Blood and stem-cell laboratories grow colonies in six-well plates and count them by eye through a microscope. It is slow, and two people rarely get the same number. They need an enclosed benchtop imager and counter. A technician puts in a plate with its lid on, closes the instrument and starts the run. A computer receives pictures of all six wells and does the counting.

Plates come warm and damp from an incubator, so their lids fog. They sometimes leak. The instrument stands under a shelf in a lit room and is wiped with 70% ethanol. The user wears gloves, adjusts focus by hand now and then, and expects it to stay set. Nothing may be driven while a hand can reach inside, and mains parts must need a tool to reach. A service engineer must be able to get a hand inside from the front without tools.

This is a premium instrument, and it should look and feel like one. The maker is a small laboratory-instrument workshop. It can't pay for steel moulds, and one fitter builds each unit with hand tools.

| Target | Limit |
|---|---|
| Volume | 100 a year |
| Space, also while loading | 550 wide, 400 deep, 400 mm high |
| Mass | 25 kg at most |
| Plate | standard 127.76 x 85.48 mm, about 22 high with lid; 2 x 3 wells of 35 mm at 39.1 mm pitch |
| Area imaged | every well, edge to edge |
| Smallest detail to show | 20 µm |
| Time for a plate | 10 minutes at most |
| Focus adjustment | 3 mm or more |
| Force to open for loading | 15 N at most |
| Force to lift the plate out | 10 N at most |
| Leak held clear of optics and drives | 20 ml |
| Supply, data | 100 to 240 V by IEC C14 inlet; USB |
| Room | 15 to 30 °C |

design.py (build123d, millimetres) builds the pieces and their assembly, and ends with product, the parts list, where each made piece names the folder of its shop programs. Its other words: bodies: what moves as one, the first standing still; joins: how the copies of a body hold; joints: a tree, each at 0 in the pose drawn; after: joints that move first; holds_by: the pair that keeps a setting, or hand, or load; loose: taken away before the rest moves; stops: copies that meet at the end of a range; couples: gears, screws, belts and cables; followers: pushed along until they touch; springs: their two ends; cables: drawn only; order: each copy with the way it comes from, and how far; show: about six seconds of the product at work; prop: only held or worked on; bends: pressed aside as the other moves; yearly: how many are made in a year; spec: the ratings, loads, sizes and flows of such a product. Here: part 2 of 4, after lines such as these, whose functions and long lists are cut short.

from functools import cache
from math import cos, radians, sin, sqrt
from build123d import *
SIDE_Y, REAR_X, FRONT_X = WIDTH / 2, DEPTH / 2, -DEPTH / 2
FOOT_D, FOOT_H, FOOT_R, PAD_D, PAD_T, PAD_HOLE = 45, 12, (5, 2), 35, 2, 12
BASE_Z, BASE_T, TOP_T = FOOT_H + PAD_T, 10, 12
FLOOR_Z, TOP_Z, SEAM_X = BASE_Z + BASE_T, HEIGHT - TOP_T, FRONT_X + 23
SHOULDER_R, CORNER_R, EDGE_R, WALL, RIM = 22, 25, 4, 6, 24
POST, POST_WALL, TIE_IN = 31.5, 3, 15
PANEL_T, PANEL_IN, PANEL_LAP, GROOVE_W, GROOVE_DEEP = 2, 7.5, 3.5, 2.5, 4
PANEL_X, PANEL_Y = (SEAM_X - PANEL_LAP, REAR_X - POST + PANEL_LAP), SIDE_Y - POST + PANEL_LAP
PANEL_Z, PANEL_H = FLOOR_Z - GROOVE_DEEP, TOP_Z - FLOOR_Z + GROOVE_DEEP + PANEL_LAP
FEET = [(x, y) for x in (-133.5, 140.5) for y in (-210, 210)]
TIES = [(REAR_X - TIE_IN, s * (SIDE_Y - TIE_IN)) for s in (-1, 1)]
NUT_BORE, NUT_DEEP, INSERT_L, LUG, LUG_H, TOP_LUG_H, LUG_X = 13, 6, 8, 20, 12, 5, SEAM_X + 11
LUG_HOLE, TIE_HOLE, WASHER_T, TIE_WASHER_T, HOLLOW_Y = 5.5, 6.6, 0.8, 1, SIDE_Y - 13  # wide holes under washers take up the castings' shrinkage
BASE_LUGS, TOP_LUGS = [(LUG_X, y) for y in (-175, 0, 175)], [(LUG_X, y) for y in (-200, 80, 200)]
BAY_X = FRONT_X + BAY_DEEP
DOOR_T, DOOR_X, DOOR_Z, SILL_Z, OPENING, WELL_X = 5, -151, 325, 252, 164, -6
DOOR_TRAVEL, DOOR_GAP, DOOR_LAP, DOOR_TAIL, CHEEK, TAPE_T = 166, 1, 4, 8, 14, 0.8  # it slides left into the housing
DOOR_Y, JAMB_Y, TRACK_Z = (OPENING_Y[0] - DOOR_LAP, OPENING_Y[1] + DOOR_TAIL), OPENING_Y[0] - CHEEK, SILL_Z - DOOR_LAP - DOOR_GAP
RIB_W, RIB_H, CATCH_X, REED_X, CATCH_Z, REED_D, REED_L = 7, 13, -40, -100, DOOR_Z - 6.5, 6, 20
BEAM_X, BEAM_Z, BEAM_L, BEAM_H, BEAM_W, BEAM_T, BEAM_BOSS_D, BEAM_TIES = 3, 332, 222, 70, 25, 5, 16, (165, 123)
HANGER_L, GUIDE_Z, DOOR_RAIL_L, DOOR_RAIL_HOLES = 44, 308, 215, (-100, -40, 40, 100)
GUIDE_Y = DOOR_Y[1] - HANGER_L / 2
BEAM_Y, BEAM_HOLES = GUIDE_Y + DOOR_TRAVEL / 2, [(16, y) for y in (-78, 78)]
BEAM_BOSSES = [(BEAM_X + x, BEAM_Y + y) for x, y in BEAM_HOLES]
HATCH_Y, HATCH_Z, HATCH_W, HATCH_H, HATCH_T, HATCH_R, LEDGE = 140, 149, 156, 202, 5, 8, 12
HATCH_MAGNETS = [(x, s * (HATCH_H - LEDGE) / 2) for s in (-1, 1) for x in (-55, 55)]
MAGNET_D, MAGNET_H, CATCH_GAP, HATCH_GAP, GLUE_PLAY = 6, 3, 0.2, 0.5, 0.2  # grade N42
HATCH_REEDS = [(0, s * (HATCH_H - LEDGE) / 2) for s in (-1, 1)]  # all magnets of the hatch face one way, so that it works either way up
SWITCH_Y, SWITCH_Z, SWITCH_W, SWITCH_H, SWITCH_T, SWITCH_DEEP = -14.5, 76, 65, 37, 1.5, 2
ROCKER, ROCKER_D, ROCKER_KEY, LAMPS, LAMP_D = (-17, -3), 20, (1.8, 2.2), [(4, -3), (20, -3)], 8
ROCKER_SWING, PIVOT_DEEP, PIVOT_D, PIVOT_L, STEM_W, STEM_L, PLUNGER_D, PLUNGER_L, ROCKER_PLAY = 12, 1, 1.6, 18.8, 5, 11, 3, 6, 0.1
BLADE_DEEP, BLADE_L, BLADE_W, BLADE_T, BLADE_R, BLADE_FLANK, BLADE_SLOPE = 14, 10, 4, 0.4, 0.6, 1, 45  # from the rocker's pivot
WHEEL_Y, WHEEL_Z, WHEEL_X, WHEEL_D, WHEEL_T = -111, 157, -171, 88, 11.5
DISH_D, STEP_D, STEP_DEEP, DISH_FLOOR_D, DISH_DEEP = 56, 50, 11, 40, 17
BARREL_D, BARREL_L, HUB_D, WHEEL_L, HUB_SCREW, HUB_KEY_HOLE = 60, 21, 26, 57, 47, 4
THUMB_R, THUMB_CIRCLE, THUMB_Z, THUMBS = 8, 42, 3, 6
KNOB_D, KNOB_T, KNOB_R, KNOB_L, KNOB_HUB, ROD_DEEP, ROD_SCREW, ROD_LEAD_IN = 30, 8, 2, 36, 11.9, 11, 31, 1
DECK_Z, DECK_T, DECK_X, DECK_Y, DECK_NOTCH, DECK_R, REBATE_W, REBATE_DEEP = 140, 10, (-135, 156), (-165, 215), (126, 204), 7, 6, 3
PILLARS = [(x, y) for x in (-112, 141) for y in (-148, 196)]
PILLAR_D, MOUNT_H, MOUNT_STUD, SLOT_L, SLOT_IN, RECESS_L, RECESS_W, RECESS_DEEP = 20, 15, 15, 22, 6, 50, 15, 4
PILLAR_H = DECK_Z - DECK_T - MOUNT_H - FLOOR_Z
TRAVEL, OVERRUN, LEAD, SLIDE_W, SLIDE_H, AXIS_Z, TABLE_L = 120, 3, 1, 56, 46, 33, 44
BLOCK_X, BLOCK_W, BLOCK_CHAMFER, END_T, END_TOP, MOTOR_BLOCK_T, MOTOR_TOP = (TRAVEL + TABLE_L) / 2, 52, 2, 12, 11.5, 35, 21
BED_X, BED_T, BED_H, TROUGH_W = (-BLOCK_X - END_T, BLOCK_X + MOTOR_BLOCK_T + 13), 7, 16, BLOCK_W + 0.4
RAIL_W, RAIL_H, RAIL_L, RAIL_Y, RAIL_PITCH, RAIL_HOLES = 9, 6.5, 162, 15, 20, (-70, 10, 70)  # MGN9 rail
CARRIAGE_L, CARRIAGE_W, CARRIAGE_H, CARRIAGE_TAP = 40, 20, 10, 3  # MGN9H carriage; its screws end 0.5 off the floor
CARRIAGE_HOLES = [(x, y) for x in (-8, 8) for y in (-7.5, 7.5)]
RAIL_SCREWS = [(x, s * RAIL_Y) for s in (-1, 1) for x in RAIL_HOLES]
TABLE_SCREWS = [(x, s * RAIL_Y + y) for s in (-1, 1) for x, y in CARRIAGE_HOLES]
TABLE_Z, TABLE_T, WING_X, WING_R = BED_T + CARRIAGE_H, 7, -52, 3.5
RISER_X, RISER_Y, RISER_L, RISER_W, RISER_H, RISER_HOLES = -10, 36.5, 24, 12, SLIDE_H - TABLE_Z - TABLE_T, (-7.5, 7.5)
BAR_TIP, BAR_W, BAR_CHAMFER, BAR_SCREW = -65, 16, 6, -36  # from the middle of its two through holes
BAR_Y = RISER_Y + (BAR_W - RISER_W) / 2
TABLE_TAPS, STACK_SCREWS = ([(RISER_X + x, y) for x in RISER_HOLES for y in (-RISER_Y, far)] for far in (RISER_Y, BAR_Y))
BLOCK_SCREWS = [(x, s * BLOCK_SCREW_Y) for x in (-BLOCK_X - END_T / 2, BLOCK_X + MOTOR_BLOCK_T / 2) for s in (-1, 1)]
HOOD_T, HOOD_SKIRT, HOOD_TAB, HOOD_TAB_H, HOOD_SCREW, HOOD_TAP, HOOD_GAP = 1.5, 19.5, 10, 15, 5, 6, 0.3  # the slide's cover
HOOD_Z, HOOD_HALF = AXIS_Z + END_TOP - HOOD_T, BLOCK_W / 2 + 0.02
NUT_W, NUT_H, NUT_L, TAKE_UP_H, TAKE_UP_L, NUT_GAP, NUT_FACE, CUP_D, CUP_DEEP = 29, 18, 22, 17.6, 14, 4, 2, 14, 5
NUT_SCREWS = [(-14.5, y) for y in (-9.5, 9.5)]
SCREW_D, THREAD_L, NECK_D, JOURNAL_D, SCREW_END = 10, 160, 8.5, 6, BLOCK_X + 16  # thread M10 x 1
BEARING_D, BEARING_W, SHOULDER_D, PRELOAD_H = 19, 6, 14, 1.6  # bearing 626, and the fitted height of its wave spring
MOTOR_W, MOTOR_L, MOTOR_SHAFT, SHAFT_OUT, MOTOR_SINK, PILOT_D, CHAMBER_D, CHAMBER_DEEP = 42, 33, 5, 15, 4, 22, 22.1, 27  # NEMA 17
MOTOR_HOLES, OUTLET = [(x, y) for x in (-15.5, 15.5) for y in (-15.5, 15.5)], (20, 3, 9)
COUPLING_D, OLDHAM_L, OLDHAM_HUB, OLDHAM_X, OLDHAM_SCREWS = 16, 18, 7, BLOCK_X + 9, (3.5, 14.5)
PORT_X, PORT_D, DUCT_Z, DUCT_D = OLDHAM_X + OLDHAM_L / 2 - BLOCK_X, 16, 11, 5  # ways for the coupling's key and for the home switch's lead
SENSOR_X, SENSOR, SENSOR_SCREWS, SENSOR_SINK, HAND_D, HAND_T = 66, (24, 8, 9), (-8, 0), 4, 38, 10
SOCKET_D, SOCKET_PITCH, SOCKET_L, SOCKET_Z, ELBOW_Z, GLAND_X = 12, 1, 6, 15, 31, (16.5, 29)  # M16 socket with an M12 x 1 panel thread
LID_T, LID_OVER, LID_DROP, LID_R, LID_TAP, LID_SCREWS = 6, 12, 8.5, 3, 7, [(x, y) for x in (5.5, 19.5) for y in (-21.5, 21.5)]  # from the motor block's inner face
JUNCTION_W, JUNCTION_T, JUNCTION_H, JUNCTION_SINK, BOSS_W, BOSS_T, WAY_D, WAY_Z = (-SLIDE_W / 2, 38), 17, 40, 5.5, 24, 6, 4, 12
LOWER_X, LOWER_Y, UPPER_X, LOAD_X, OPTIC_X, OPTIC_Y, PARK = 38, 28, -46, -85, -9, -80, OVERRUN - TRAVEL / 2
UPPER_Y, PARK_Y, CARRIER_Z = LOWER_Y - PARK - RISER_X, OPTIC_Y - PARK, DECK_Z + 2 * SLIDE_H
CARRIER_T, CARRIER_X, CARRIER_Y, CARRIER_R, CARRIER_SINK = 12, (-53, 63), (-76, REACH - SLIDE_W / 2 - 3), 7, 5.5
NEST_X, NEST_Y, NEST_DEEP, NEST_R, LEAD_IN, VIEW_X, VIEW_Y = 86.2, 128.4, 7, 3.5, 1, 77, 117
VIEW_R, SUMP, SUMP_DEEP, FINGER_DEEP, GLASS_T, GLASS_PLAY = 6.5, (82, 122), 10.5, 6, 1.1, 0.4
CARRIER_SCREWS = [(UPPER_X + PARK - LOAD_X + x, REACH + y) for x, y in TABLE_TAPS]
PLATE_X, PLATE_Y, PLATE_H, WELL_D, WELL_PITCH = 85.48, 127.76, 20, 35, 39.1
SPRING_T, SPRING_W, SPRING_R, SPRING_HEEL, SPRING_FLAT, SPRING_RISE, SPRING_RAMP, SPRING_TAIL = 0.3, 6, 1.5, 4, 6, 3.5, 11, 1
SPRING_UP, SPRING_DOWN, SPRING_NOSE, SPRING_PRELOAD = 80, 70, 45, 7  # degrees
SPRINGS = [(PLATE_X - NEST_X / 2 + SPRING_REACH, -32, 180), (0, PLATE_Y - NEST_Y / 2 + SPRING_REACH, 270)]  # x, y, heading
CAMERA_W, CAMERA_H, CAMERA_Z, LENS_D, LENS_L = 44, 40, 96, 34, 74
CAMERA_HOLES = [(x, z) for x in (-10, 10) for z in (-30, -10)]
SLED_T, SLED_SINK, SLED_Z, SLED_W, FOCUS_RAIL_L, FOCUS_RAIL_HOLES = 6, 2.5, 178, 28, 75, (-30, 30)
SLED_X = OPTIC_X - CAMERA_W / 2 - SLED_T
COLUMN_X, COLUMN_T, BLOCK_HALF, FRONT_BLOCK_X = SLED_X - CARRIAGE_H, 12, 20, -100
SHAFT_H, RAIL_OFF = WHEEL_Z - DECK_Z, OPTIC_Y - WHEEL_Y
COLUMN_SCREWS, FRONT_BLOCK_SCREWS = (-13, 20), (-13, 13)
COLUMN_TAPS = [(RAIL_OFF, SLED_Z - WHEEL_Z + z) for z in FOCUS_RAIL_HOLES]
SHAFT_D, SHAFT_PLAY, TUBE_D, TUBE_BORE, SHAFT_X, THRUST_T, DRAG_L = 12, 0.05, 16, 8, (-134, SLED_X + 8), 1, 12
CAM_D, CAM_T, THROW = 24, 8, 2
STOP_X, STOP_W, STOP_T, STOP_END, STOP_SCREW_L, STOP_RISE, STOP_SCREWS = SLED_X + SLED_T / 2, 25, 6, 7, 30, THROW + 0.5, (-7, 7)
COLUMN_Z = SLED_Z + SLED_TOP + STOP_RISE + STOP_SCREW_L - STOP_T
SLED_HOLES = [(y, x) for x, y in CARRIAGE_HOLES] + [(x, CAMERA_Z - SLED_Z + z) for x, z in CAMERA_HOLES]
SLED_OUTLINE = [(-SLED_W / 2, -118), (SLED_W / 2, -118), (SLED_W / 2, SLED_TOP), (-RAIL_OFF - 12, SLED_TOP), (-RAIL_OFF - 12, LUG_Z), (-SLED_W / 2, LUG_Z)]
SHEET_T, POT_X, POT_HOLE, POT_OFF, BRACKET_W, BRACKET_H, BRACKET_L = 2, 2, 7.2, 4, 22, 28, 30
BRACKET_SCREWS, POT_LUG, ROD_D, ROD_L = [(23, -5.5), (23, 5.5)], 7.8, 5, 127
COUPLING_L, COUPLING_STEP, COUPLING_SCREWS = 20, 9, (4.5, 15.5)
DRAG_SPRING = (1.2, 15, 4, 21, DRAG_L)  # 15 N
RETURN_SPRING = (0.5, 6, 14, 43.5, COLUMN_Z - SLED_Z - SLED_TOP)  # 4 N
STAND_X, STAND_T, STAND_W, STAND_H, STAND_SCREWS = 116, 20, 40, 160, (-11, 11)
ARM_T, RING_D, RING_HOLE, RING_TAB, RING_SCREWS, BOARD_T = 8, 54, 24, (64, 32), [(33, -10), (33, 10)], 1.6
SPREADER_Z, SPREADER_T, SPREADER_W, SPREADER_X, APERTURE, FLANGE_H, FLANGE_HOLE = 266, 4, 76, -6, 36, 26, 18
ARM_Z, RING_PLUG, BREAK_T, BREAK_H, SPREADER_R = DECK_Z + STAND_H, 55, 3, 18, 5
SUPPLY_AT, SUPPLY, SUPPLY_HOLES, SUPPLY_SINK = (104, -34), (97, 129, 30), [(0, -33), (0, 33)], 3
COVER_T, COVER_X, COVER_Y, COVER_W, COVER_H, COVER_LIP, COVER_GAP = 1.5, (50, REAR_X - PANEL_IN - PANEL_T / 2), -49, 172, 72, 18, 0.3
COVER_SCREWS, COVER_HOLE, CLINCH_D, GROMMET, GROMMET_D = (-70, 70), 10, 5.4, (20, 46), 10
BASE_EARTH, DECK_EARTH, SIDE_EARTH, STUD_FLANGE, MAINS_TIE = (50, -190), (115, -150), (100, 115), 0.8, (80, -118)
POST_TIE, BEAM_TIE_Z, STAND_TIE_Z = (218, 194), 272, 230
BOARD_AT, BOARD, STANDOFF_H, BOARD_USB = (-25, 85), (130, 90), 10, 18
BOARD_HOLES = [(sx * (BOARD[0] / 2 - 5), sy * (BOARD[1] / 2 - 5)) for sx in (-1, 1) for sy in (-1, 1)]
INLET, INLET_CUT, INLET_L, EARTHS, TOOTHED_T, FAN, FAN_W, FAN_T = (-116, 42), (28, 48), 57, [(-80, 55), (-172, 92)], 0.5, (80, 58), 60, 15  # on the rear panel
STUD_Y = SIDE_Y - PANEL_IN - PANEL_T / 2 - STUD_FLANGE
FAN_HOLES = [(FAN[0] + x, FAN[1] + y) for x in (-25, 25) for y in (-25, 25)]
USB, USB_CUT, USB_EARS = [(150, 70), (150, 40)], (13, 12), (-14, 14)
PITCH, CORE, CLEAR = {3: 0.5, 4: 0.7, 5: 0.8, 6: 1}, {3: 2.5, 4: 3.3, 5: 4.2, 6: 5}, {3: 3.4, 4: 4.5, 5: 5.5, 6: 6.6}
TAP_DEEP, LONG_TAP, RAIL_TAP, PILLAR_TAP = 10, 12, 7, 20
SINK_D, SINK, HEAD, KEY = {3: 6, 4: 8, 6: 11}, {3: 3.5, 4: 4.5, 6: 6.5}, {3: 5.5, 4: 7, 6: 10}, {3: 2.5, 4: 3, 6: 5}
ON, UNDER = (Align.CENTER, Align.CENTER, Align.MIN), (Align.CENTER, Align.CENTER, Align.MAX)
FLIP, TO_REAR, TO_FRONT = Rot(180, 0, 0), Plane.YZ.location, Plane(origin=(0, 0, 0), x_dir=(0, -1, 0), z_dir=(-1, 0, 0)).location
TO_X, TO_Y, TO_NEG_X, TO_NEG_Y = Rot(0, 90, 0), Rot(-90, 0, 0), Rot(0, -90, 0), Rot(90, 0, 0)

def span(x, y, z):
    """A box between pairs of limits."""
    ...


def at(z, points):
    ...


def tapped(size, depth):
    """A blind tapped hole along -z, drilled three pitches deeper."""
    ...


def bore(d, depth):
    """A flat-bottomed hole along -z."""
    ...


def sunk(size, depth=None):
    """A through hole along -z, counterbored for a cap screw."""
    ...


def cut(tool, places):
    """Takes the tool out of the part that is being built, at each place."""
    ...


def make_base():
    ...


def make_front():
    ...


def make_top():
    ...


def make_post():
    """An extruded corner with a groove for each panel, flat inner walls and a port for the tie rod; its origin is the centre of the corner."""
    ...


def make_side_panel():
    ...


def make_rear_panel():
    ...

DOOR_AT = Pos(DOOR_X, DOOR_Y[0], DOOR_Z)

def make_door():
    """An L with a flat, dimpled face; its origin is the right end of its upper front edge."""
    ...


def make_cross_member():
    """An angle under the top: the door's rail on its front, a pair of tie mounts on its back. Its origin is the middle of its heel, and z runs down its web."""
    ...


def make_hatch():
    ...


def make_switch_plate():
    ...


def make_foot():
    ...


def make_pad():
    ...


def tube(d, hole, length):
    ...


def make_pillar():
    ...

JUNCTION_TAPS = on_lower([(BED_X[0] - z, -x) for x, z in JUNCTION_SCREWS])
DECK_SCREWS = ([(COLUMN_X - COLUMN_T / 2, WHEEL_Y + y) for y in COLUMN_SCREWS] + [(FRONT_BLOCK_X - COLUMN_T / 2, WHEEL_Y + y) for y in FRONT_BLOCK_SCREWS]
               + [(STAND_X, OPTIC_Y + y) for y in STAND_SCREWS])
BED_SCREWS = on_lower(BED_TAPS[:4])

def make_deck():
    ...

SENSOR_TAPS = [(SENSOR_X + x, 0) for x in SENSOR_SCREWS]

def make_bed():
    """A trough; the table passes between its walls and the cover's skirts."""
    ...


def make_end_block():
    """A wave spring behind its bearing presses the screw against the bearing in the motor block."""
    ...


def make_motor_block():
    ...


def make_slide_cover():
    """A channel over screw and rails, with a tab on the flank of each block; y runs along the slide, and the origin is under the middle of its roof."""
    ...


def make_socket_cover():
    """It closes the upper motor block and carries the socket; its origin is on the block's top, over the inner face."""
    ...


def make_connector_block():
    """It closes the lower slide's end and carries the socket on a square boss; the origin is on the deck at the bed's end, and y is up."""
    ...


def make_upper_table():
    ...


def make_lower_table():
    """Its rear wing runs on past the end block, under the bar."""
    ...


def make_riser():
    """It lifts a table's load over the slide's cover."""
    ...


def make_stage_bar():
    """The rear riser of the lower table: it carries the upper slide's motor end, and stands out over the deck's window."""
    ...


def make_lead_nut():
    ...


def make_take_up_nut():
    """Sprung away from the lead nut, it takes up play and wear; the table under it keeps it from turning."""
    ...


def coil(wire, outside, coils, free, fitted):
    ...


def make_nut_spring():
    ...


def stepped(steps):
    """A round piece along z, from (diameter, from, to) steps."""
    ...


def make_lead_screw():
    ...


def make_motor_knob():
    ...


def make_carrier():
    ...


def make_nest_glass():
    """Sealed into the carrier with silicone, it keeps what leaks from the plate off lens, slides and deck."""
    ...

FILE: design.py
def bent(start, legs, t, r, width):
    """A strip along x from z = 0 to t, then bent up (+) or down (-): legs are (straight length, bend angle)."""
    with BuildPart() as strip:
        with BuildLine():
            point, way = Vector(start, 0, t / 2), Vector(1, 0, 0)
            for length, angle in legs:
                Line(point, point + way * length)
                point += way * length
                if angle:
                    centre = point + way.rotate(Axis.Y, -90 if angle > 0 else 90) * (r + t / 2)
                    end = centre + (point - centre).rotate(Axis.Y, -angle)
                    TangentArc(point, end, tangent=way)
                    point, way = end, way.rotate(Axis.Y, -angle)
        with BuildSketch(Plane.YZ.offset(start)):
            Rectangle(width, t, align=(Align.CENTER, Align.MIN))
        sweep()
    return strip.part


SPRING_LEGS = [(SPRING_HEEL + SPRING_FLAT, SPRING_UP), (SPRING_RISE, -SPRING_UP - SPRING_DOWN), (SPRING_RAMP, -SPRING_NOSE), (SPRING_TAIL, 0)]
BRACKET_LEGS = [(BRACKET_L - 2 * SHEET_T, 90), (BRACKET_H - 2 * SHEET_T, 0)]
SPREADER_END = STAND_X - STAND_T / 2 - BREAK_T - OPTIC_X
SPREADER_LEGS = [(SPREADER_END - SPREADER_X - 2 * SPREADER_T, 90), (FLANGE_H - 2 * SPREADER_T, 0)]


def make_nest_spring():
    """A hairpin: its ramp hangs steeply from the bow, so that a rising plate can't wedge the nose tighter."""
    with BuildPart() as spring:
        add(bent(-SPRING_HEEL, SPRING_LEGS, SPRING_T, SPRING_R, SPRING_W))
        Hole(CLEAR[3] / 2)
    return spring.part


# ---- Focus and light
def shaft_support(right, top, screws):
    """The origin is on the focus shaft's axis, in the rear face; y is up."""
    with BuildPart() as block:
        add(span((-BLOCK_HALF, right), (-SHAFT_H, top), (-COLUMN_T, 0)))
        chamfer(block.edges().filter_by(Axis.Z).group_by(Axis.Y)[-1], 5)
        Hole(SHAFT_D / 2)
        cut(tapped(4, LONG_TAP), [Pos(x, -SHAFT_H, -COLUMN_T / 2) * TO_NEG_Y for x in screws])
    return block.part


COLUMN_SIZE = (RAIL_OFF + 8, COLUMN_Z - WHEEL_Z, COLUMN_SCREWS)
FRONT_BLOCK_SIZE = (BLOCK_HALF, SHAFT_H, FRONT_BLOCK_SCREWS)


def make_column():
    with BuildPart() as column:
        add(shaft_support(*COLUMN_SIZE))
        cut(tapped(3, RAIL_TAP), at(0, COLUMN_TAPS))
        cut(tapped(4, LONG_TAP), [Pos(x, COLUMN_Z - WHEEL_Z, -COLUMN_T / 2) * TO_Y for x in STOP_SCREWS])
    return column.part


STOP_HOLES = [(COLUMN_X - COLUMN_T / 2 - STOP_X, y) for y in STOP_SCREWS]


def make_stop_plate():
    """Its origin is under the screw that stops the camera's sled and guides the return spring."""
    with BuildPart() as plate:
        add(span((COLUMN_X - COLUMN_T - STOP_X, STOP_END), (-STOP_W / 2, STOP_W / 2), (0, STOP_T)))
        Hole(4 / 2)
        cut(bore(CLEAR[4], STOP_T), at(STOP_T, STOP_HOLES))
    return plate.part


def make_return_spring():
    return coil(*RETURN_SPRING)


def make_drag_spring():
    return coil(*DRAG_SPRING)


def make_shaft_block():
    return shaft_support(*FRONT_BLOCK_SIZE)


SHOULDER_X = COLUMN_X - COLUMN_T - THRUST_T - DRAG_L
SHAFT_STEPS = [(SHAFT_D - SHAFT_PLAY, 0, FRONT_BLOCK_X - SHAFT_X[0]), (TUBE_D, FRONT_BLOCK_X - SHAFT_X[0], SHOULDER_X - SHAFT_X[0]), (SHAFT_D - SHAFT_PLAY, SHOULDER_X - SHAFT_X[0], SHAFT_X[1] - SHAFT_X[0])]


def make_focus_shaft():
    with BuildPart() as shaft:
        add(stepped(SHAFT_STEPS))
        chamfer([shaft.faces().sort_by(Axis.Z)[k].edge() for k in (0, -1)], 0.5)
        Hole(TUBE_BORE / 2)
    return shaft.part


def make_eccentric():
    with BuildPart() as cam:
        Cylinder(CAM_D / 2, CAM_T, align=ON)
        cut(bore(SHAFT_D, CAM_T), [Pos(0, -THROW, CAM_T)])
        cut(bore(4, CAM_D / 2), [Pos(0, CAM_D / 2, CAM_T / 2) * TO_Y])
    return cam.part


def make_camera_sled():
    with BuildPart() as sled:
        with BuildSketch() as outline:
            Polygon(*SLED_OUTLINE, align=None)
            fillet(outline.vertices(), 6.5)
            with Locations(SLED_HOLES):
                Circle(CLEAR[3] / 2, mode=Mode.SUBTRACT)
        extrude(amount=SLED_T)
        cut(bore(SINK_D[3], SLED_SINK), at(SLED_T, SLED_HOLES[:4]))
    return sled.part


WHEEL_WELL = [(DISH_FLOOR_D / 2, -DISH_DEEP, 1), (DISH_FLOOR_D / 2 + 1, -STEP_DEEP, 1), (STEP_D / 2, -STEP_DEEP, 1), (DISH_D / 2, 0, 5)]  # radius, z, corner
WHEEL_RIM = [(WHEEL_D / 2, 0, 8), (WHEEL_D / 2, -WHEEL_T, 3)]
WHEEL_BACK = [(BARREL_D / 2, -WHEEL_T), (BARREL_D / 2, -BARREL_L), (HUB_D / 2, -BARREL_L), (HUB_D / 2, -WHEEL_L)]


def make_wheel():
    """A hand wheel with thumb dimples round its rim, and a steep, stepped well round the knob; z = 0 is its face."""
    with BuildPart() as wheel:
        with BuildSketch(Plane.XZ) as half:
            Polygon((SHAFT_D / 2, -WHEEL_L), *[p[:2] for p in (WHEEL_WELL + WHEEL_RIM + WHEEL_BACK)[::-1]], (SHAFT_D / 2, -DISH_DEEP), align=None)
            for r, z, corner in WHEEL_WELL + WHEEL_RIM:
                fillet(half.vertices().sort_by_distance((r, z, 0))[0], corner)
        revolve()
        with Locations((0, 0, THUMB_Z)), PolarLocations(THUMB_CIRCLE, THUMBS):
            Sphere(THUMB_R, mode=Mode.SUBTRACT)
        for d, z in ((4, HUB_SCREW), (HUB_KEY_HOLE, ROD_SCREW)):  # its own set screw, and a way for the key to the knob's
            cut(bore(d, HUB_D / 2), [Pos(0, HUB_D / 2, -z) * TO_Y])
    return wheel.part


def make_knob():
    with BuildPart() as knob:
        add(stepped([(KNOB_D, -KNOB_T, 0), (KNOB_HUB, -KNOB_L, -KNOB_T)]))
        fillet(knob.faces().sort_by(Axis.Z)[-1].edges(), KNOB_R)
        cut(bore(ROD_D, ROD_DEEP).fuse(bore(ROD_D - 0.2, ROD_DEEP + 0.5)), [Pos(0, 0, -KNOB_L) * FLIP])
        chamfer(knob.faces().sort_by(Axis.Z)[0].inner_wires()[0].edges(), ROD_LEAD_IN)
        cut(bore(3, KNOB_HUB / 2), [Pos(0, KNOB_HUB / 2, -ROD_SCREW) * TO_Y])
    return knob.part


def make_knob_rod():
    with BuildPart() as rod:
        Cylinder(ROD_D / 2, ROD_L, align=ON)
        chamfer(rod.edges().filter_by(GeomType.CIRCLE), ROD_LEAD_IN)
    return rod.part


def make_coupling():
    with BuildPart() as coupling:
        add(tube(COUPLING_D, ROD_D, COUPLING_L))
        cut(bore(JOURNAL_D, COUPLING_STEP), [FLIP])
        cut(bore(4, COUPLING_D / 2), [Pos(0, COUPLING_D / 2, z) * TO_Y for z in COUPLING_SCREWS])
    return coupling.part


def make_dial_bracket():
    """Its origin is under the outer face of the upright."""
    with BuildPart() as bracket:
        add(bent(-BRACKET_L, BRACKET_LEGS, SHEET_T, SHEET_T, BRACKET_W))
        cut(bore(CLEAR[3], SHEET_T), at(SHEET_T, [(-x, y) for x, y in BRACKET_SCREWS]))
        for d, y in ((POT_HOLE, 0), (CLEAR[3], POT_LUG)):
            cut(bore(d, SHEET_T), [Pos(0, y - POT_OFF, SHAFT_H) * TO_X])
    return bracket.part


FLANGE_Z = SPREADER_Z + FLANGE_HOLE - DECK_Z


def make_light_stand():
    with BuildPart() as stand:
        Box(STAND_T, STAND_W, STAND_H, align=ON)
        cut(tapped(4, LONG_TAP), [FLIP * Pos(0, y) for y in STAND_SCREWS])
        cut(tapped(4, TAP_DEEP), [p for y in STAND_SCREWS for p in (Pos(0, y, STAND_H), Pos(-STAND_T / 2, y, FLANGE_Z) * TO_NEG_X)])
    return stand.part


ARM_END = STAND_X + STAND_T / 2 - OPTIC_X
ARM_OUTLINE = [(-RING_D / 2, -RING_D / 2, 26), (RING_D, -RING_D / 2, 8), (ARM_END, -STAND_W / 2, 2), (ARM_END, STAND_W / 2, 2), (RING_D, RING_D / 2, 8), (-RING_D / 2, RING_D / 2, 26)]


def make_light_arm():
    with BuildPart() as arm:
        with BuildSketch() as outline:
            Polygon(*[p[:2] for p in ARM_OUTLINE], align=None)
            for x, y, corner in ARM_OUTLINE:
                fillet(outline.vertices().sort_by_distance((x, y, 0))[0], corner)
        extrude(amount=ARM_T)
        cut(bore(3, ARM_T), at(ARM_T, RING_SCREWS))
        cut(sunk(4), at(ARM_T, [(STAND_X - OPTIC_X, y) for y in STAND_SCREWS]))
    return arm.part


def make_spreader():
    """It ends short of the fingers that load the plate, and is open there for the light."""
    with BuildPart() as spreader:
        add(bent(SPREADER_X, SPREADER_LEGS, SPREADER_T, SPREADER_T, SPREADER_W))
        with BuildSketch():
            with Locations((SPREADER_X, 0)):
                SlotCenterToCenter(-2 * SPREADER_X, APERTURE)
        extrude(amount=SPREADER_T, mode=Mode.SUBTRACT)
        fillet(spreader.edges().filter_by(Axis.Z).group_by(Axis.X)[0], SPREADER_R)
        cut(bore(CLEAR[4], SPREADER_T), [Pos(SPREADER_END, y, FLANGE_HOLE) * TO_X for y in STAND_SCREWS])
    return spreader.part


def make_heat_break():
    """Keeps the spreader's heat out of stand and deck; its origin is between the screws."""
    with BuildPart() as pad:
        with BuildSketch():
            with Locations((0, FLANGE_H - FLANGE_HOLE)):
                Rectangle(STAND_W, BREAK_H, align=(Align.CENTER, Align.MAX))
            with Locations([(x, 0) for x in STAND_SCREWS]):
                Circle(CLEAR[4] / 2, mode=Mode.SUBTRACT)
        extrude(amount=BREAK_T)
    return pad.part


def make_ring_board():
    with BuildPart() as board:
        with BuildSketch():
            Circle(RING_D / 2)
            Rectangle(*RING_TAB, align=(Align.MIN, Align.CENTER))
            Circle(RING_HOLE / 2, mode=Mode.SUBTRACT)
            with Locations(RING_SCREWS):
                Circle(1.6, mode=Mode.SUBTRACT)
        extrude(amount=BOARD_T)
    return board.part


def make_controller():
    with BuildPart() as board:
        with BuildSketch():
            Rectangle(*BOARD)
            with Locations(BOARD_HOLES):
                Circle(1.6, mode=Mode.SUBTRACT)
        extrude(amount=BOARD_T)
    return board.part


COVER_L, COVER_BEND = COVER_X[1] - COVER_X[0], 2 * COVER_T
COVER_WALL = COVER_H - COVER_BEND - COVER_GAP
COVER_LEGS = [(COVER_LIP - COVER_T, 90), (COVER_H - 2 * COVER_BEND, -90), (COVER_L - 2 * COVER_BEND, 90), (COVER_LIP - COVER_T, 0)]


def make_mains_cover():
    """A drip-proof box over inlet, supply and their wires, screwed to base and rear panel; its origin is under the middle of its front wall."""
    roof = COVER_H - COVER_T
    with BuildPart() as cover:
        add(bent(-COVER_LIP, COVER_LEGS, COVER_T, COVER_T, COVER_W - 2 * COVER_BEND))
        side = bent(0, [(COVER_W / 2 - COVER_BEND, -90), (COVER_WALL, 0)], COVER_T, COVER_T, COVER_L - 2 * COVER_BEND)
        add([Pos(COVER_L / 2, 0, roof) * Rot(0, 0, a) * side for a in (-90, 90)])
        with Locations([(COVER_L / 2, s * (COVER_W - COVER_T) / 2, COVER_GAP) for s in (-1, 1)]):  # the sides run on, to close the corners
            Box(COVER_L - 2 * COVER_GAP, COVER_T, COVER_WALL - COVER_T, align=ON)
        cut(bore(CLEAR[4], COVER_T), [Pos(-COVER_HOLE, y, COVER_T) for y in COVER_SCREWS])
        cut(bore(CLINCH_D, COVER_T), [Pos(COVER_L, y, COVER_H + COVER_HOLE) * TO_X for y in COVER_SCREWS])
        cut(bore(GROMMET_D, COVER_T), [Pos(GROMMET[0], COVER_W / 2, GROMMET[1]) * TO_Y])
    return cover.part


# ---- Bought parts
def hexagon(across, height):
    return extrude(RegularPolygon(across / 2, 6, major_radius=False), height)


def cap_screw(size, length):
    return stepped([(size, -length, 0), (HEAD[size], 0, size)]) - Pos(0, 0, size / 2) * hexagon(KEY[size], size)


def button_screw(size, length):
    head, high = 1.9 * size, 0.55 * size
    return bore(size, length) + Cone(head / 2, 0.4 * size, high, align=ON) - Pos(0, 0, high / 3) * hexagon(KEY[size] - 0.5, size)


def set_screw(size, length):
    """The origin is its top face."""
    return bore(size, length) - Pos(0, 0, -2) * hexagon(size / 2, 2)


def insert(size):  # its knurl is left off
    return tube(size + 2, size, INSERT_L)


def nut(d, across, height):
    return hexagon(across, height) - Cylinder(d / 2, 3 * height)


def rail(length):
    return Box(length, RAIL_W, RAIL_H, align=ON) - [Pos(0, 0, RAIL_H) * p * sunk(3) for p in GridLocations(RAIL_PITCH, 0, (length - 10) // RAIL_PITCH + 1, 1)]

def carriage():
    block = span((-CARRIAGE_L / 2, CARRIAGE_L / 2), (-CARRIAGE_W / 2, CARRIAGE_W / 2), (2, CARRIAGE_H)) - Box(CARRIAGE_L, RAIL_W + 0.06, RAIL_H + 0.03, align=ON)
    return block - [p * bore(3, CARRIAGE_TAP) for p in at(CARRIAGE_H, CARRIAGE_HOLES)]


def motor():
    """The origin is the middle of its mounting face: two end caps, the stack between them, and the leads' outlet on top."""
    def slab(start, length, corner):
        return Pos(0, 0, -start) * chamfer(Box(MOTOR_W, MOTOR_W, length, align=UNDER).edges().filter_by(Axis.Z), corner)
    cap = (MOTOR_L - OUTLET[2]) / 2
    case = slab(0, cap, 3) + slab(cap, OUTLET[2], 6) + slab(MOTOR_L - cap, cap, 3) + Cylinder(PILOT_D / 2, 2, align=ON) + Pos(0, MOTOR_W / 2, -MOTOR_L / 2) * Box(*OUTLET)
    return case - Cylinder(MOTOR_SHAFT / 2 + 0.03, 3 * MOTOR_L) - [p * bore(3, 4.5) for p in at(0, MOTOR_HOLES)]


def home_switch():
    """Its sensing face looks up at the table, at the end toward the motor."""
    return Box(*SENSOR, align=ON) - [Pos(x, 0, SENSOR[2]) * sunk(3, SENSOR_SINK) for x in SENSOR_SCREWS]


def oldham():  # two hubs and their sliding disc as one
    body = stepped([(COUPLING_D, 0, OLDHAM_HUB), (COUPLING_D - 0.5, OLDHAM_HUB, OLDHAM_L - OLDHAM_HUB), (COUPLING_D, OLDHAM_L - OLDHAM_HUB, OLDHAM_L)])
    bores = [FLIP * bore(JOURNAL_D, OLDHAM_HUB + 0.5), Pos(0, 0, OLDHAM_L) * bore(MOTOR_SHAFT, OLDHAM_HUB + 0.5)]
    return body - bores - [Pos(0, COUPLING_D / 2, z) * TO_Y * bore(4, COUPLING_D / 2) for z in OLDHAM_SCREWS]


def flutes(d, start, end, count):
    return [p * Pos(0, 0, start) * Rot(0, 0, 45) * Box(0.8, 0.8, end - start, align=ON) for p in PolarLocations(d / 2, count)]


def socket():
    return stepped([(SOCKET_D, -SOCKET_L, 0), (18, 0, 2.5), (16, 2.5, 13)])


def plug():  # its knurls are drawn straight
    """Right-angle M16 plug, as it sits on its socket: a coupling ring with two knurled bands, and the elbow."""
    ring = stepped([(17.5, 5.5, 9), (18.6, 9, 14), (17.5, 14, 16), (18.6, 16, 21), (16, 21, 25)]) - flutes(18.6, 8, 22, 24) - Cylinder(8, 13, align=ON)
    elbow = Pos(1, 0, ELBOW_Z) * fillet(Box(20, 17, 17).edges(), 5)
    return ring + elbow + Pos(0, 0, ELBOW_Z) * TO_X * stepped([(16, 2, GLAND_X[0])])


def gland():
    """The plug's ribbed cable nut."""
    start, end = GLAND_X
    return Pos(0, 0, ELBOW_Z) * TO_X * (stepped([(14.5, start, end)]) - flutes(14.5, start + 3, end, 20))


def snap_in(bezel, rise, d, length, panel):
    """A round panel part: bezel in front of z = 0, and a barb behind the panel."""
    return stepped([(d, -length, 0), (bezel, 0, rise)]) + Pos(0, 0, -panel) * Cone(d / 2, d / 2 + 0.5, 3, align=UNDER)


PIVOT, LEAN = Pos(0, 0, -PIVOT_DEEP), radians(ROCKER_SWING / 2)
STEM, CREST_R = PIVOT * Rot(ROCKER_SWING / 2, 0, 0), BLADE_R + BLADE_T
CREST = BLADE_DEEP + BLADE_R - (BLADE_R + CREST_R) * (1 - cos(radians(BLADE_SLOPE))) - BLADE_FLANK * sin(radians(BLADE_SLOPE))  # from the pivot to the centre of the blade's crest
PLUNGER_TIP = CREST * cos(LEAN) - sqrt((CREST_R + PLUNGER_D / 2) ** 2 - (CREST * sin(LEAN)) ** 2) + PLUNGER_D / 2
PLUNGER_SEAT = PLUNGER_TIP - PLUNGER_L
PLUNGER_SPRING = (0.35, 2.8, 9, 9.5, PLUNGER_SEAT)  # 2.7 N


def power_switch():
    """The rocker turns in two blind holes, and its stem stops on the walls of the well."""
    case = snap_in(23, 2, ROCKER_D, 18, SWITCH_T) + Pos(-ROCKER_D / 2, 0) * Box(1.4, 2, 6, align=UNDER) - Pos(0, 0, 2) * bore(17.4, 6)
    well = [PIVOT * Rot(s * ROCKER_SWING / 2, 0, 0) * Box(STEM_W + 1, STEM_W, PLUNGER_TIP, align=UNDER) for s in (-1, 1)]
    chamber = PIVOT * Pos(0, 0, -BLADE_DEEP) * Box(STEM_W + 1, BLADE_L, BLADE_DEEP - STEM_L, align=ON)
    return case - well - chamber - PIVOT * TO_X * Cylinder((PIVOT_D + ROCKER_PLAY) / 2, PIVOT_L + ROCKER_PLAY)


def rocker():
    """Its stem holds the plunger and its spring."""
    cap = PIVOT * Sphere(8.5) & Pos(0, 0, -2) * Box(20, 20, 6, align=ON)
    return cap + PIVOT * TO_X * Cylinder(PIVOT_D / 2, PIVOT_L) + STEM * Box(STEM_W, STEM_W, STEM_L, align=UNDER) - STEM * bore(PLUNGER_D + ROCKER_PLAY, STEM_L)


def plunger():
    straight = PLUNGER_L - PLUNGER_D / 2
    return Cylinder(PLUNGER_D / 2, straight, align=UNDER) + Pos(0, 0, -straight) * Sphere(PLUNGER_D / 2)


def contact_blade():  # the plunger snaps over its crest; its own tilt onto the contact is left off
    foot = BLADE_L / 2 - (BLADE_R + CREST_R) * sin(radians(BLADE_SLOPE)) - BLADE_FLANK * cos(radians(BLADE_SLOPE))
    return bent(-BLADE_L / 2, [(foot, BLADE_SLOPE), (BLADE_FLANK, -2 * BLADE_SLOPE), (BLADE_FLANK, BLADE_SLOPE), (foot, 0)], BLADE_T, BLADE_R, BLADE_W)


def inlet():
    w, h = INLET_CUT[0] - 0.4, INLET_CUT[1] - 0.4
    body = Box(w, h, INLET_L, align=UNDER) + Box(w + 4, h + 4, 2, align=ON) + Pos(0, 0, -PANEL_T - 2) * Box(w + 1.8, 16, 2, align=ON)
    return body - Pos(0, -11, 2) * Box(24, 19, 16, align=UNDER) + [Pos(x, y, -14) * Box(2, 4, 12, align=ON) for x, y in ((-7, -13), (7, -13), (0, -9))] + Pos(0, 16, 2) * Box(19, 10, 3, align=ON)


def fan():  # without its blades
    frame = Box(FAN_W, FAN_W, FAN_T, align=UNDER) - Cylinder(FAN_W / 2 - 2, FAN_T, align=UNDER) - [Pos(x - FAN[0], y - FAN[1]) * bore(4.3, FAN_T) for x, y in FAN_HOLES]
    return frame + Pos(0, 0, -1) * Cylinder(13, FAN_T - 1, align=UNDER) + [Pos(0, 0, -FAN_T) * Box(FAN_W - 2, 3, 2, align=ON).rotate(Axis.Z, a) for a in (0, 90)]


def usb_socket():
    return Box(36, 14, 6, align=UNDER) + Box(18, 14, 26, align=UNDER) - Box(8.5, 7.8, 9, align=UNDER) - [Pos(x, 0) * bore(3, 6) for x in USB_EARS]


def supply():
    case = Box(*SUPPLY, align=ON) - Pos(0, -SUPPLY[1] / 2, 16) * Box(70, 28, 20, align=ON)
    return case - [p * bore(3, 4) for p in at(4, SUPPLY_HOLES)]


def camera():
    """The origin is the middle of its C-mount flange."""
    body = Pos(0, 0, -5) * Box(CAMERA_W, CAMERA_W, CAMERA_H - 5, align=UNDER) + bore(LENS_D, 5)
    return body - bore(25.4, 8) - bore(22, 17) - [Pos(-CAMERA_W / 2, y, z) * TO_NEG_X * bore(3, 5) for y, z in CAMERA_HOLES]


def well_plate():  # solid between its thin-walled wells
    body = extrude(RectangleRounded(PLATE_X, PLATE_Y, 3.2), 2.41) + extrude(RectangleRounded(82.3, 124.5, 3), PLATE_H) - extrude(RectangleRounded(82, 124, 2), 1.3)
    return body - [Pos(0, 0, PLATE_H) * p * Cone(WELL_D / 2 - 0.1, WELL_D / 2 + 0.2, PLATE_H - 2.5, align=UNDER) for p in GridLocations(WELL_PITCH, WELL_PITCH, 2, 3)]


def plate_lid():
    """The origin is on its ceiling."""
    return Pos(0, 0, 1.2) * extrude(RectangleRounded(85, 127, 4), -8) - extrude(RectangleRounded(82.9, 125.1, 3), -8)


HATCH_PLANE = Plane(Pos(FRONT_X, HATCH_Y, HATCH_Z) * TO_FRONT)
SWITCH_PLANE = Plane(Pos(BAY_X + SWITCH_DEEP, SWITCH_Y, SWITCH_Z) * TO_FRONT)

if __name__ == "__main__":
    slides = [Pos(LOWER_X, LOWER_Y, DECK_Z) * Rot(0, 0, -90), Pos(UPPER_X, UPPER_Y, DECK_Z + SLIDE_H)]
    tables = [s * Pos(PARK, 0) for s in slides]
    lid_at, junction_at = slides[1] * Pos(BLOCK_X, 0, AXIS_Z + MOTOR_TOP), slides[0] * Pos(BED_X[0], 0) * TO_FRONT
    sockets = [junction_at * Pos(0, SOCKET_Z, JUNCTION_T + BOSS_T) * Rot(0, 0, 180), lid_at * Pos(PORT_X, 0, LID_T)]
    bar_at = tables[0] * Pos(RISER_X, BAR_Y, TABLE_Z + TABLE_T)
    door_rail_at, guide_at = (Pos(BEAM_X, y, GUIDE_Z) * TO_FRONT for y in (BEAM_Y, GUIDE_Y))
    lugs = at(BASE_Z, BASE_LUGS) + at(TOP_Z - TOP_LUG_H, TOP_LUGS) + at(BEAM_Z - BEAM_T, BEAM_BOSSES)
    axes = [s * Pos(0, 0, AXIS_Z) * TO_REAR for s in slides]
    ends = [a * Pos(0, 0, -BLOCK_X) for a in axes]
    blocks = [s * Pos(BLOCK_X, 0, AXIS_Z) * TO_FRONT for s in slides]
    motors = [b * Pos(0, 0, -MOTOR_BLOCK_T) for b in blocks]
    hands = [m * Pos(0, 0, -MOTOR_L - 1 - HAND_T) for m in motors]
    seats = [p * Pos(0, 0, -BEARING_W) for pair in zip(ends, blocks) for p in pair]
    shaft_at = lambda x: Pos(x, WHEEL_Y, WHEEL_Z) * TO_REAR
    wheel_at, dial_at = Pos(WHEEL_X, WHEEL_Y, WHEEL_Z) * TO_FRONT, Pos(POT_X + SHEET_T, WHEEL_Y, WHEEL_Z) * TO_FRONT
    oldhams, coupling_at = [a * Pos(0, 0, OLDHAM_X) for a in axes], dial_at * Pos(0, 0, 12)
    hubs = [(p, OLDHAM_SCREWS) for p in oldhams] + [(coupling_at, COUPLING_SCREWS)]
    nuts, stop_at = [t * Pos(NUT_FACE, 0, AXIS_Z) * TO_REAR for t in tables], Pos(STOP_X, WHEEL_Y, COLUMN_Z)
    cam_at = shaft_at(SLED_X - 1) * Rot(0, 0, 90) * Pos(0, THROW)
    sled_at, focus_rail_at = Pos(SLED_X, OPTIC_Y, SLED_Z) * TO_REAR, Pos(COLUMN_X, OPTIC_Y, SLED_Z) * TO_X
    nest = Pos(LOAD_X, PARK_Y, CARRIER_Z)
    plate_at = nest * Pos((PLATE_X - NEST_X) / 2, (PLATE_Y - NEST_Y) / 2, CARRIER_T - NEST_DEEP)
    springs = [nest * Pos(x, y, CARRIER_T) * Rot(0, 0, a) for x, y, a in SPRINGS]
    arm_at, spreader_at = Pos(OPTIC_X, OPTIC_Y, ARM_Z), Pos(OPTIC_X, OPTIC_Y, SPREADER_Z)
    rear = Pos(REAR_X - PANEL_IN + PANEL_T / 2, 0, PANEL_Z) * TO_REAR
    switches = SWITCH_PLANE.location * Pos(0, 0, SWITCH_T)
    rocker_at = switches * Pos(*ROCKER)
    board_at = Pos(*BOARD_AT, FLOOR_Z + STANDOFF_H)
    cover_at = Pos(COVER_X[0], COVER_Y, FLOOR_Z)
    earths = [*[rear * p * FLIP for p in at(-PANEL_T, EARTHS)], *[Pos(SIDE_EARTH[0], s * STUD_Y, SIDE_EARTH[1]) * way for s, way in ((-1, TO_Y), (1, TO_NEG_Y))]]
    earths += [earths[0] * Pos(0, 0, TOOTHED_T + 3.2), Pos(*BASE_EARTH, FLOOR_Z), Pos(*DECK_EARTH, DECK_Z)]
    ties = [*[Pos(BEAM_X + BEAM_T, y, BEAM_TIE_Z) * TO_REAR for y in BEAM_TIES], Pos(REAR_X - POST, *POST_TIE) * TO_NEG_X, Pos(*MAINS_TIE, FLOOR_Z), Pos(STAND_X + STAND_T / 2, OPTIC_Y, STAND_TIE_Z) * TO_X]

    bed, end_block, motor_block, slide_cover, lead_nut, lead_screw = make_bed(), make_end_block(), make_motor_block(), make_slide_cover(), make_lead_nut(), make_lead_screw()
    take_up_nut, nut_spring, motor_knob, riser = make_take_up_nut(), make_nut_spring(), make_motor_knob(), make_riser()
    post, side_panel, foot, pad, pillar, spring = make_post(), make_side_panel(), make_foot(), make_pad(), make_pillar(), make_nest_spring()
    m3, m4 = {n: cap_screw(3, n) for n in (6, 8, 10, 20, 35, 40)}, {n: cap_screw(4, n) for n in (8, 10, 12, 16, 18, 20, 25, 35)}
    magnet, stepper, runner, long_rail, elbow = stepped([(MAGNET_D, 0, MAGNET_H)]), motor(), carriage(), rail(RAIL_L), plug()

    assembly = Compound(children=[
        make_base(),  # Base-1
        make_front(),  # Front-1
        make_top(),  # Top-1
        *[Pos(REAR_X - CORNER_R, s * (SIDE_Y - CORNER_R), FLOOR_Z) * Rot(0, 0, a) * post for s, a in ((-1, -90), (1, 0))],  # Post
        *[Pos(PANEL_X[0], s * (SIDE_Y - PANEL_IN) + PANEL_T / 2, PANEL_Z) * TO_NEG_Y * side_panel for s in (-1, 1)],  # Side panel
        rear * Pos(0, 0, -PANEL_T) * make_rear_panel(),  # Rear panel-1
        *[p * foot for p in at(PAD_T, FEET)],  # Foot
        *[p * pad for p in at(0, FEET)],  # Pad
        *[p * FLIP * cap_screw(6, 12) for p in at(PAD_T + SINK[6], FEET)],  # Foot screw
        *[p * insert(4) for p in at(FLOOR_Z, BASE_LUGS) + at(TOP_Z, TOP_LUGS) + at(BEAM_Z, BEAM_BOSSES)],  # Lug insert
        *[p * insert(5) for p in at(TOP_Z, TIES)],  # Tie insert
        *[p * FLIP * tube(9, 4.3, WASHER_T) for p in lugs],  # Lug washer
        *[p * FLIP * Pos(0, 0, WASHER_T) * m4[18] for p in lugs[:3]],  # Lug screw
        *[p * FLIP * Pos(0, 0, WASHER_T) * button_screw(4, 12) for p in lugs[3:]],  # Top screw
        *[p * bore(5, 328) for p in at(TOP_Z + 7, TIES)],  # Tie rod
        *[p * FLIP * tube(10, 5.3, TIE_WASHER_T) for p in at(BASE_Z + NUT_DEEP, TIES)],  # Tie washer
        *[p * FLIP * nut(5, 8, 4.7) for p in at(BASE_Z + NUT_DEEP - TIE_WASHER_T, TIES)],  # Tie nut
        Pos(BEAM_X, BEAM_Y, BEAM_Z) * FLIP * make_cross_member(),  # Cross member-1
        door_rail_at * rail(DOOR_RAIL_L),  # Door rail-1
        *[door_rail_at * Pos(x, 0, RAIL_H - SINK[3]) * m3[8] for x in DOOR_RAIL_HOLES],  # Door rail screw
        guide_at * runner,  # Door carriage-1
        DOOR_AT * make_door(),  # Door-1
        *[guide_at * p * tube(7, 3.2, 0.5) for p in at(CARRIAGE_H + DOOR_T, CARRIAGE_HOLES)],  # Door washer
        *[guide_at * p * m3[8] for p in at(CARRIAGE_H + DOOR_T + 0.5, CARRIAGE_HOLES)],  # Door screw
        span((DOOR_X - 0.5, DOOR_X + DOOR_T + 0.5), (DOOR_Y[0] + 1, DOOR_Y[1] + DOOR_TRAVEL), (TRACK_Z, TRACK_Z + TAPE_T)),  # Glide tape-1
        *[Pos(x, DOOR_Y[0] + y, CATCH_Z) * TO_Y * magnet for x, y in ((CATCH_X, -MAGNET_H - CATCH_GAP), (CATCH_X, 0), (REED_X, 0))],  # Door magnet
        Pos(REED_X, DOOR_Y[0] - 1, CATCH_Z) * TO_Y * bore(REED_D, REED_L),  # Door switch-1
        HATCH_PLANE.location * Pos(0, 0, -HATCH_T) * make_hatch(),  # Hatch-1
        *[HATCH_PLANE.location * p * magnet for p in at(-HATCH_T - HATCH_GAP - MAGNET_H, HATCH_MAGNETS) + at(-HATCH_T, HATCH_MAGNETS + HATCH_REEDS)],  # Hatch magnet
        HATCH_PLANE.location * Pos(*HATCH_REEDS[0], -HATCH_T - 1) * bore(REED_D, REED_L),  # Hatch switch-1
        SWITCH_PLANE.location * make_switch_plate(),  # Switch plate-1
        rocker_at * power_switch(),  # Power switch-1
        rocker_at * rocker(),  # Rocker-1
        rocker_at * STEM * Pos(0, 0, -PLUNGER_SEAT) * plunger(),  # Plunger-1
        rocker_at * STEM * Pos(0, 0, -PLUNGER_SEAT) * coil(*PLUNGER_SPRING),  # Plunger spring-1
        rocker_at * PIVOT * Pos(0, 0, -BLADE_DEEP) * Rot(0, 0, 90) * contact_blade(),  # Contact blade-1
        *[switches * p * snap_in(10.5, 1.5, LAMP_D, 16, SWITCH_T) for p in at(0, LAMPS)],  # Lamp
        *[p * pillar for p in at(FLOOR_Z, PILLARS)],  # Pillar
        *[p * FLIP * cap_screw(6, 16) for p in at(BASE_Z + SINK[6], PILLARS)],  # Pillar screw
        *[p * stepped([(6, -MOUNT_STUD, 0), (PILLAR_D, 0, MOUNT_H), (6, MOUNT_H, MOUNT_H + MOUNT_STUD)]) for p in at(FLOOR_Z + PILLAR_H, PILLARS)],  # Rubber mount
        Pos(0, 0, DECK_Z) * make_deck(),  # Deck-1
        *[p * nut(6, 10, 5.2) for p in at(DECK_Z - RECESS_DEEP, PILLARS)],  # Deck nut
        *[p * FLIP * m4[20] for p in at(DECK_Z - DECK_T, DECK_SCREWS)],  # Deck screw
        *[s * bed for s in slides],  # Bed
        *[p * FLIP * m4[16] for p in at(DECK_Z - DECK_T, BED_SCREWS)],  # Bed screw
        *[s * Pos(0, y, BED_T) * long_rail for s in slides for y in (-RAIL_Y, RAIL_Y)],  # Rail
        *[s * p * m3[8] for s in slides for p in at(BED_T + RAIL_H - SINK[3], RAIL_SCREWS)],  # Rail screw
        *[t * Pos(0, y, BED_T) * runner for t in tables for y in (-RAIL_Y, RAIL_Y)],  # Carriage
        *[p * end_block for p in ends],  # End block
        *[p * motor_block for p in blocks],  # Motor block
        *[s * p * FLIP * m4[10] for s in slides for p in at(SINK[4], BLOCK_SCREWS)],  # Block screw
        *[p * tube(BEARING_D, 10.8, BEARING_W) for p in seats],  # Outer ring
        *[p * tube(10.2, JOURNAL_D, BEARING_W) for p in seats],  # Inner ring
        *[p * Pos(0, 0, -BEARING_W - PRELOAD_H) * tube(BEARING_D - 0.2, 15, PRELOAD_H) for p in ends],  # Wave spring
        *[p * lead_screw for p in axes],  # Lead screw
        *[p * lead_nut for p in nuts],  # Lead nut
        *[p * Pos(0, 0, -CUP_DEEP) * nut_spring for p in nuts],  # Nut spring
        *[p * Pos(0, 0, NUT_GAP) * FLIP * take_up_nut for p in nuts],  # Take-up nut
        tables[0] * Pos(0, 0, TABLE_Z) * make_lower_table(),  # Lower table-1
        tables[1] * Pos(0, 0, TABLE_Z) * make_upper_table(),  # Upper table-1
        *[t * p * m3[6] for t in tables for p in at(TABLE_Z + TABLE_T - SINK[3], TABLE_SCREWS)],  # Table screw
        *[t * p * m3[20] for t in tables for p in at(AXIS_Z + NUT_H / 2 - SINK[3], NUT_SCREWS)],  # Nut screw
        *[s * Pos(0, 0, HOOD_Z) * Rot(0, 0, 90) * slide_cover for s in slides],  # Slide cover
        *[s * Pos(end * (BLOCK_X + HOOD_SCREW), side * (HOOD_HALF + HOOD_T), AXIS_Z) * way * button_screw(3, 6) for s in slides for side, way in ((-1, TO_NEG_Y), (1, TO_Y)) for end in (-1, 1)],  # Slide cover screw
        *[tables[k] * Pos(RISER_X, side * RISER_Y, TABLE_Z + TABLE_T) * riser for k, side in ((0, -1), (1, -1), (1, 1))],  # Riser
        bar_at * make_stage_bar(),  # Stage bar-1
        bar_at * Pos(BAR_SCREW, 0, RISER_H - SINK[4]) * m4[25],  # Bar screw-1
        *[tables[0] * p * FLIP * m4[35] for p in at(TABLE_Z, STACK_SCREWS)],  # Stack screw
        junction_at * make_connector_block(),  # Connector block-1
        *[p * m3[40] for p in at(DECK_Z + JUNCTION_H - JUNCTION_SINK, JUNCTION_TAPS)],  # Connector screw
        lid_at * make_socket_cover(),  # Socket cover-1
        *[lid_at * p * m3[8] for p in at(LID_T - SINK[3], LID_SCREWS)],  # Socket cover screw
        *[p * socket() for p in sockets],  # Stage socket
        *[p * elbow for p in sockets],  # Stage plug
        *[p * gland() for p in sockets],  # Plug gland
        *[p * oldham() for p in oldhams],  # Oldham coupling
        coupling_at * make_coupling(),  # Coupling-1
        *[p * Pos(0, d / 2 + 5, z) * TO_Y * set_screw(4, 5) for p, places in hubs for d, z in zip((JOURNAL_D, MOTOR_SHAFT), places)],  # Coupling screw
        *[p * stepper for p in motors],  # Motor
        *[p * stepped([(MOTOR_SHAFT, -MOTOR_L - 1 - HAND_T, SHAFT_OUT)]) for p in motors],  # Motor shaft
        *[b * p * m3[35] for b in blocks for p in at(-MOTOR_SINK, MOTOR_HOLES)],  # Motor screw
        *[p * motor_knob for p in hands],  # Motor knob
        *[p * Pos(0, MOTOR_SHAFT / 2 + 16, HAND_T / 2) * TO_Y * set_screw(4, 16) for p in hands],  # Knob screw
        *[s * Pos(SENSOR_X, 0, BED_T) * home_switch() for s in slides],  # Home switch
        *[s * p * m3[10] for s in slides for p in at(BED_T + SENSOR[2] - SENSOR_SINK, SENSOR_TAPS)],  # Switch screw
        nest * make_carrier(),  # Carrier-1
        nest * Pos(0, 0, CARRIER_T - SUMP_DEEP) * make_nest_glass(),  # Nest glass-1
        *[nest * p * m4[35] for p in at(CARRIER_T - CARRIER_SINK, CARRIER_SCREWS)],  # Carrier screw
        *[p * spring for p in springs],  # Nest spring

        *[p * Pos(0, 0, SPRING_T) * m3[6] for p in springs],  # Spring screw
        plate_at * well_plate(),  # Plate-1
        plate_at * Pos(0, 0, PLATE_H) * plate_lid(),  # Plate lid-1
        shaft_at(COLUMN_X) * make_column(),  # Column-1
        shaft_at(FRONT_BLOCK_X) * make_shaft_block(),  # Shaft block-1
        shaft_at(SHAFT_X[0]) * make_focus_shaft(),  # Focus shaft-1
        shaft_at(SHOULDER_X) * make_drag_spring(),  # Drag spring-1
        shaft_at(SHOULDER_X + DRAG_L) * tube(18, SHAFT_D, THRUST_T),  # Thrust washer-1
        cam_at * make_eccentric(),  # Eccentric-1
        wheel_at * make_wheel(),  # Wheel-1
        *[p * TO_Y * set_screw(4, 6) for p in (cam_at * Pos(0, SHAFT_D / 2 - THROW + 5.975, CAM_T / 2), wheel_at * Pos(0, SHAFT_D / 2 + 5.975, -HUB_SCREW))],  # Hub screw
        focus_rail_at * rail(FOCUS_RAIL_L),  # Focus rail-1
        *[focus_rail_at * Pos(x, 0, RAIL_H - SINK[3]) * m3[8] for x in FOCUS_RAIL_HOLES],  # Focus rail screw
        focus_rail_at * runner,  # Focus carriage-1
        sled_at * make_camera_sled(),  # Camera sled-1
        *[sled_at * p * m3[6] for p in at(SLED_T - SLED_SINK, SLED_HOLES[:4])],  # Sled screw
        stop_at * make_stop_plate(),  # Stop plate-1
        *[stop_at * p * m4[16] for p in at(STOP_T, STOP_HOLES)],  # Stop plate screw
        stop_at * Pos(0, 0, STOP_T) * (bore(4, STOP_SCREW_L) + hexagon(7, 2.8)),  # Stop screw-1
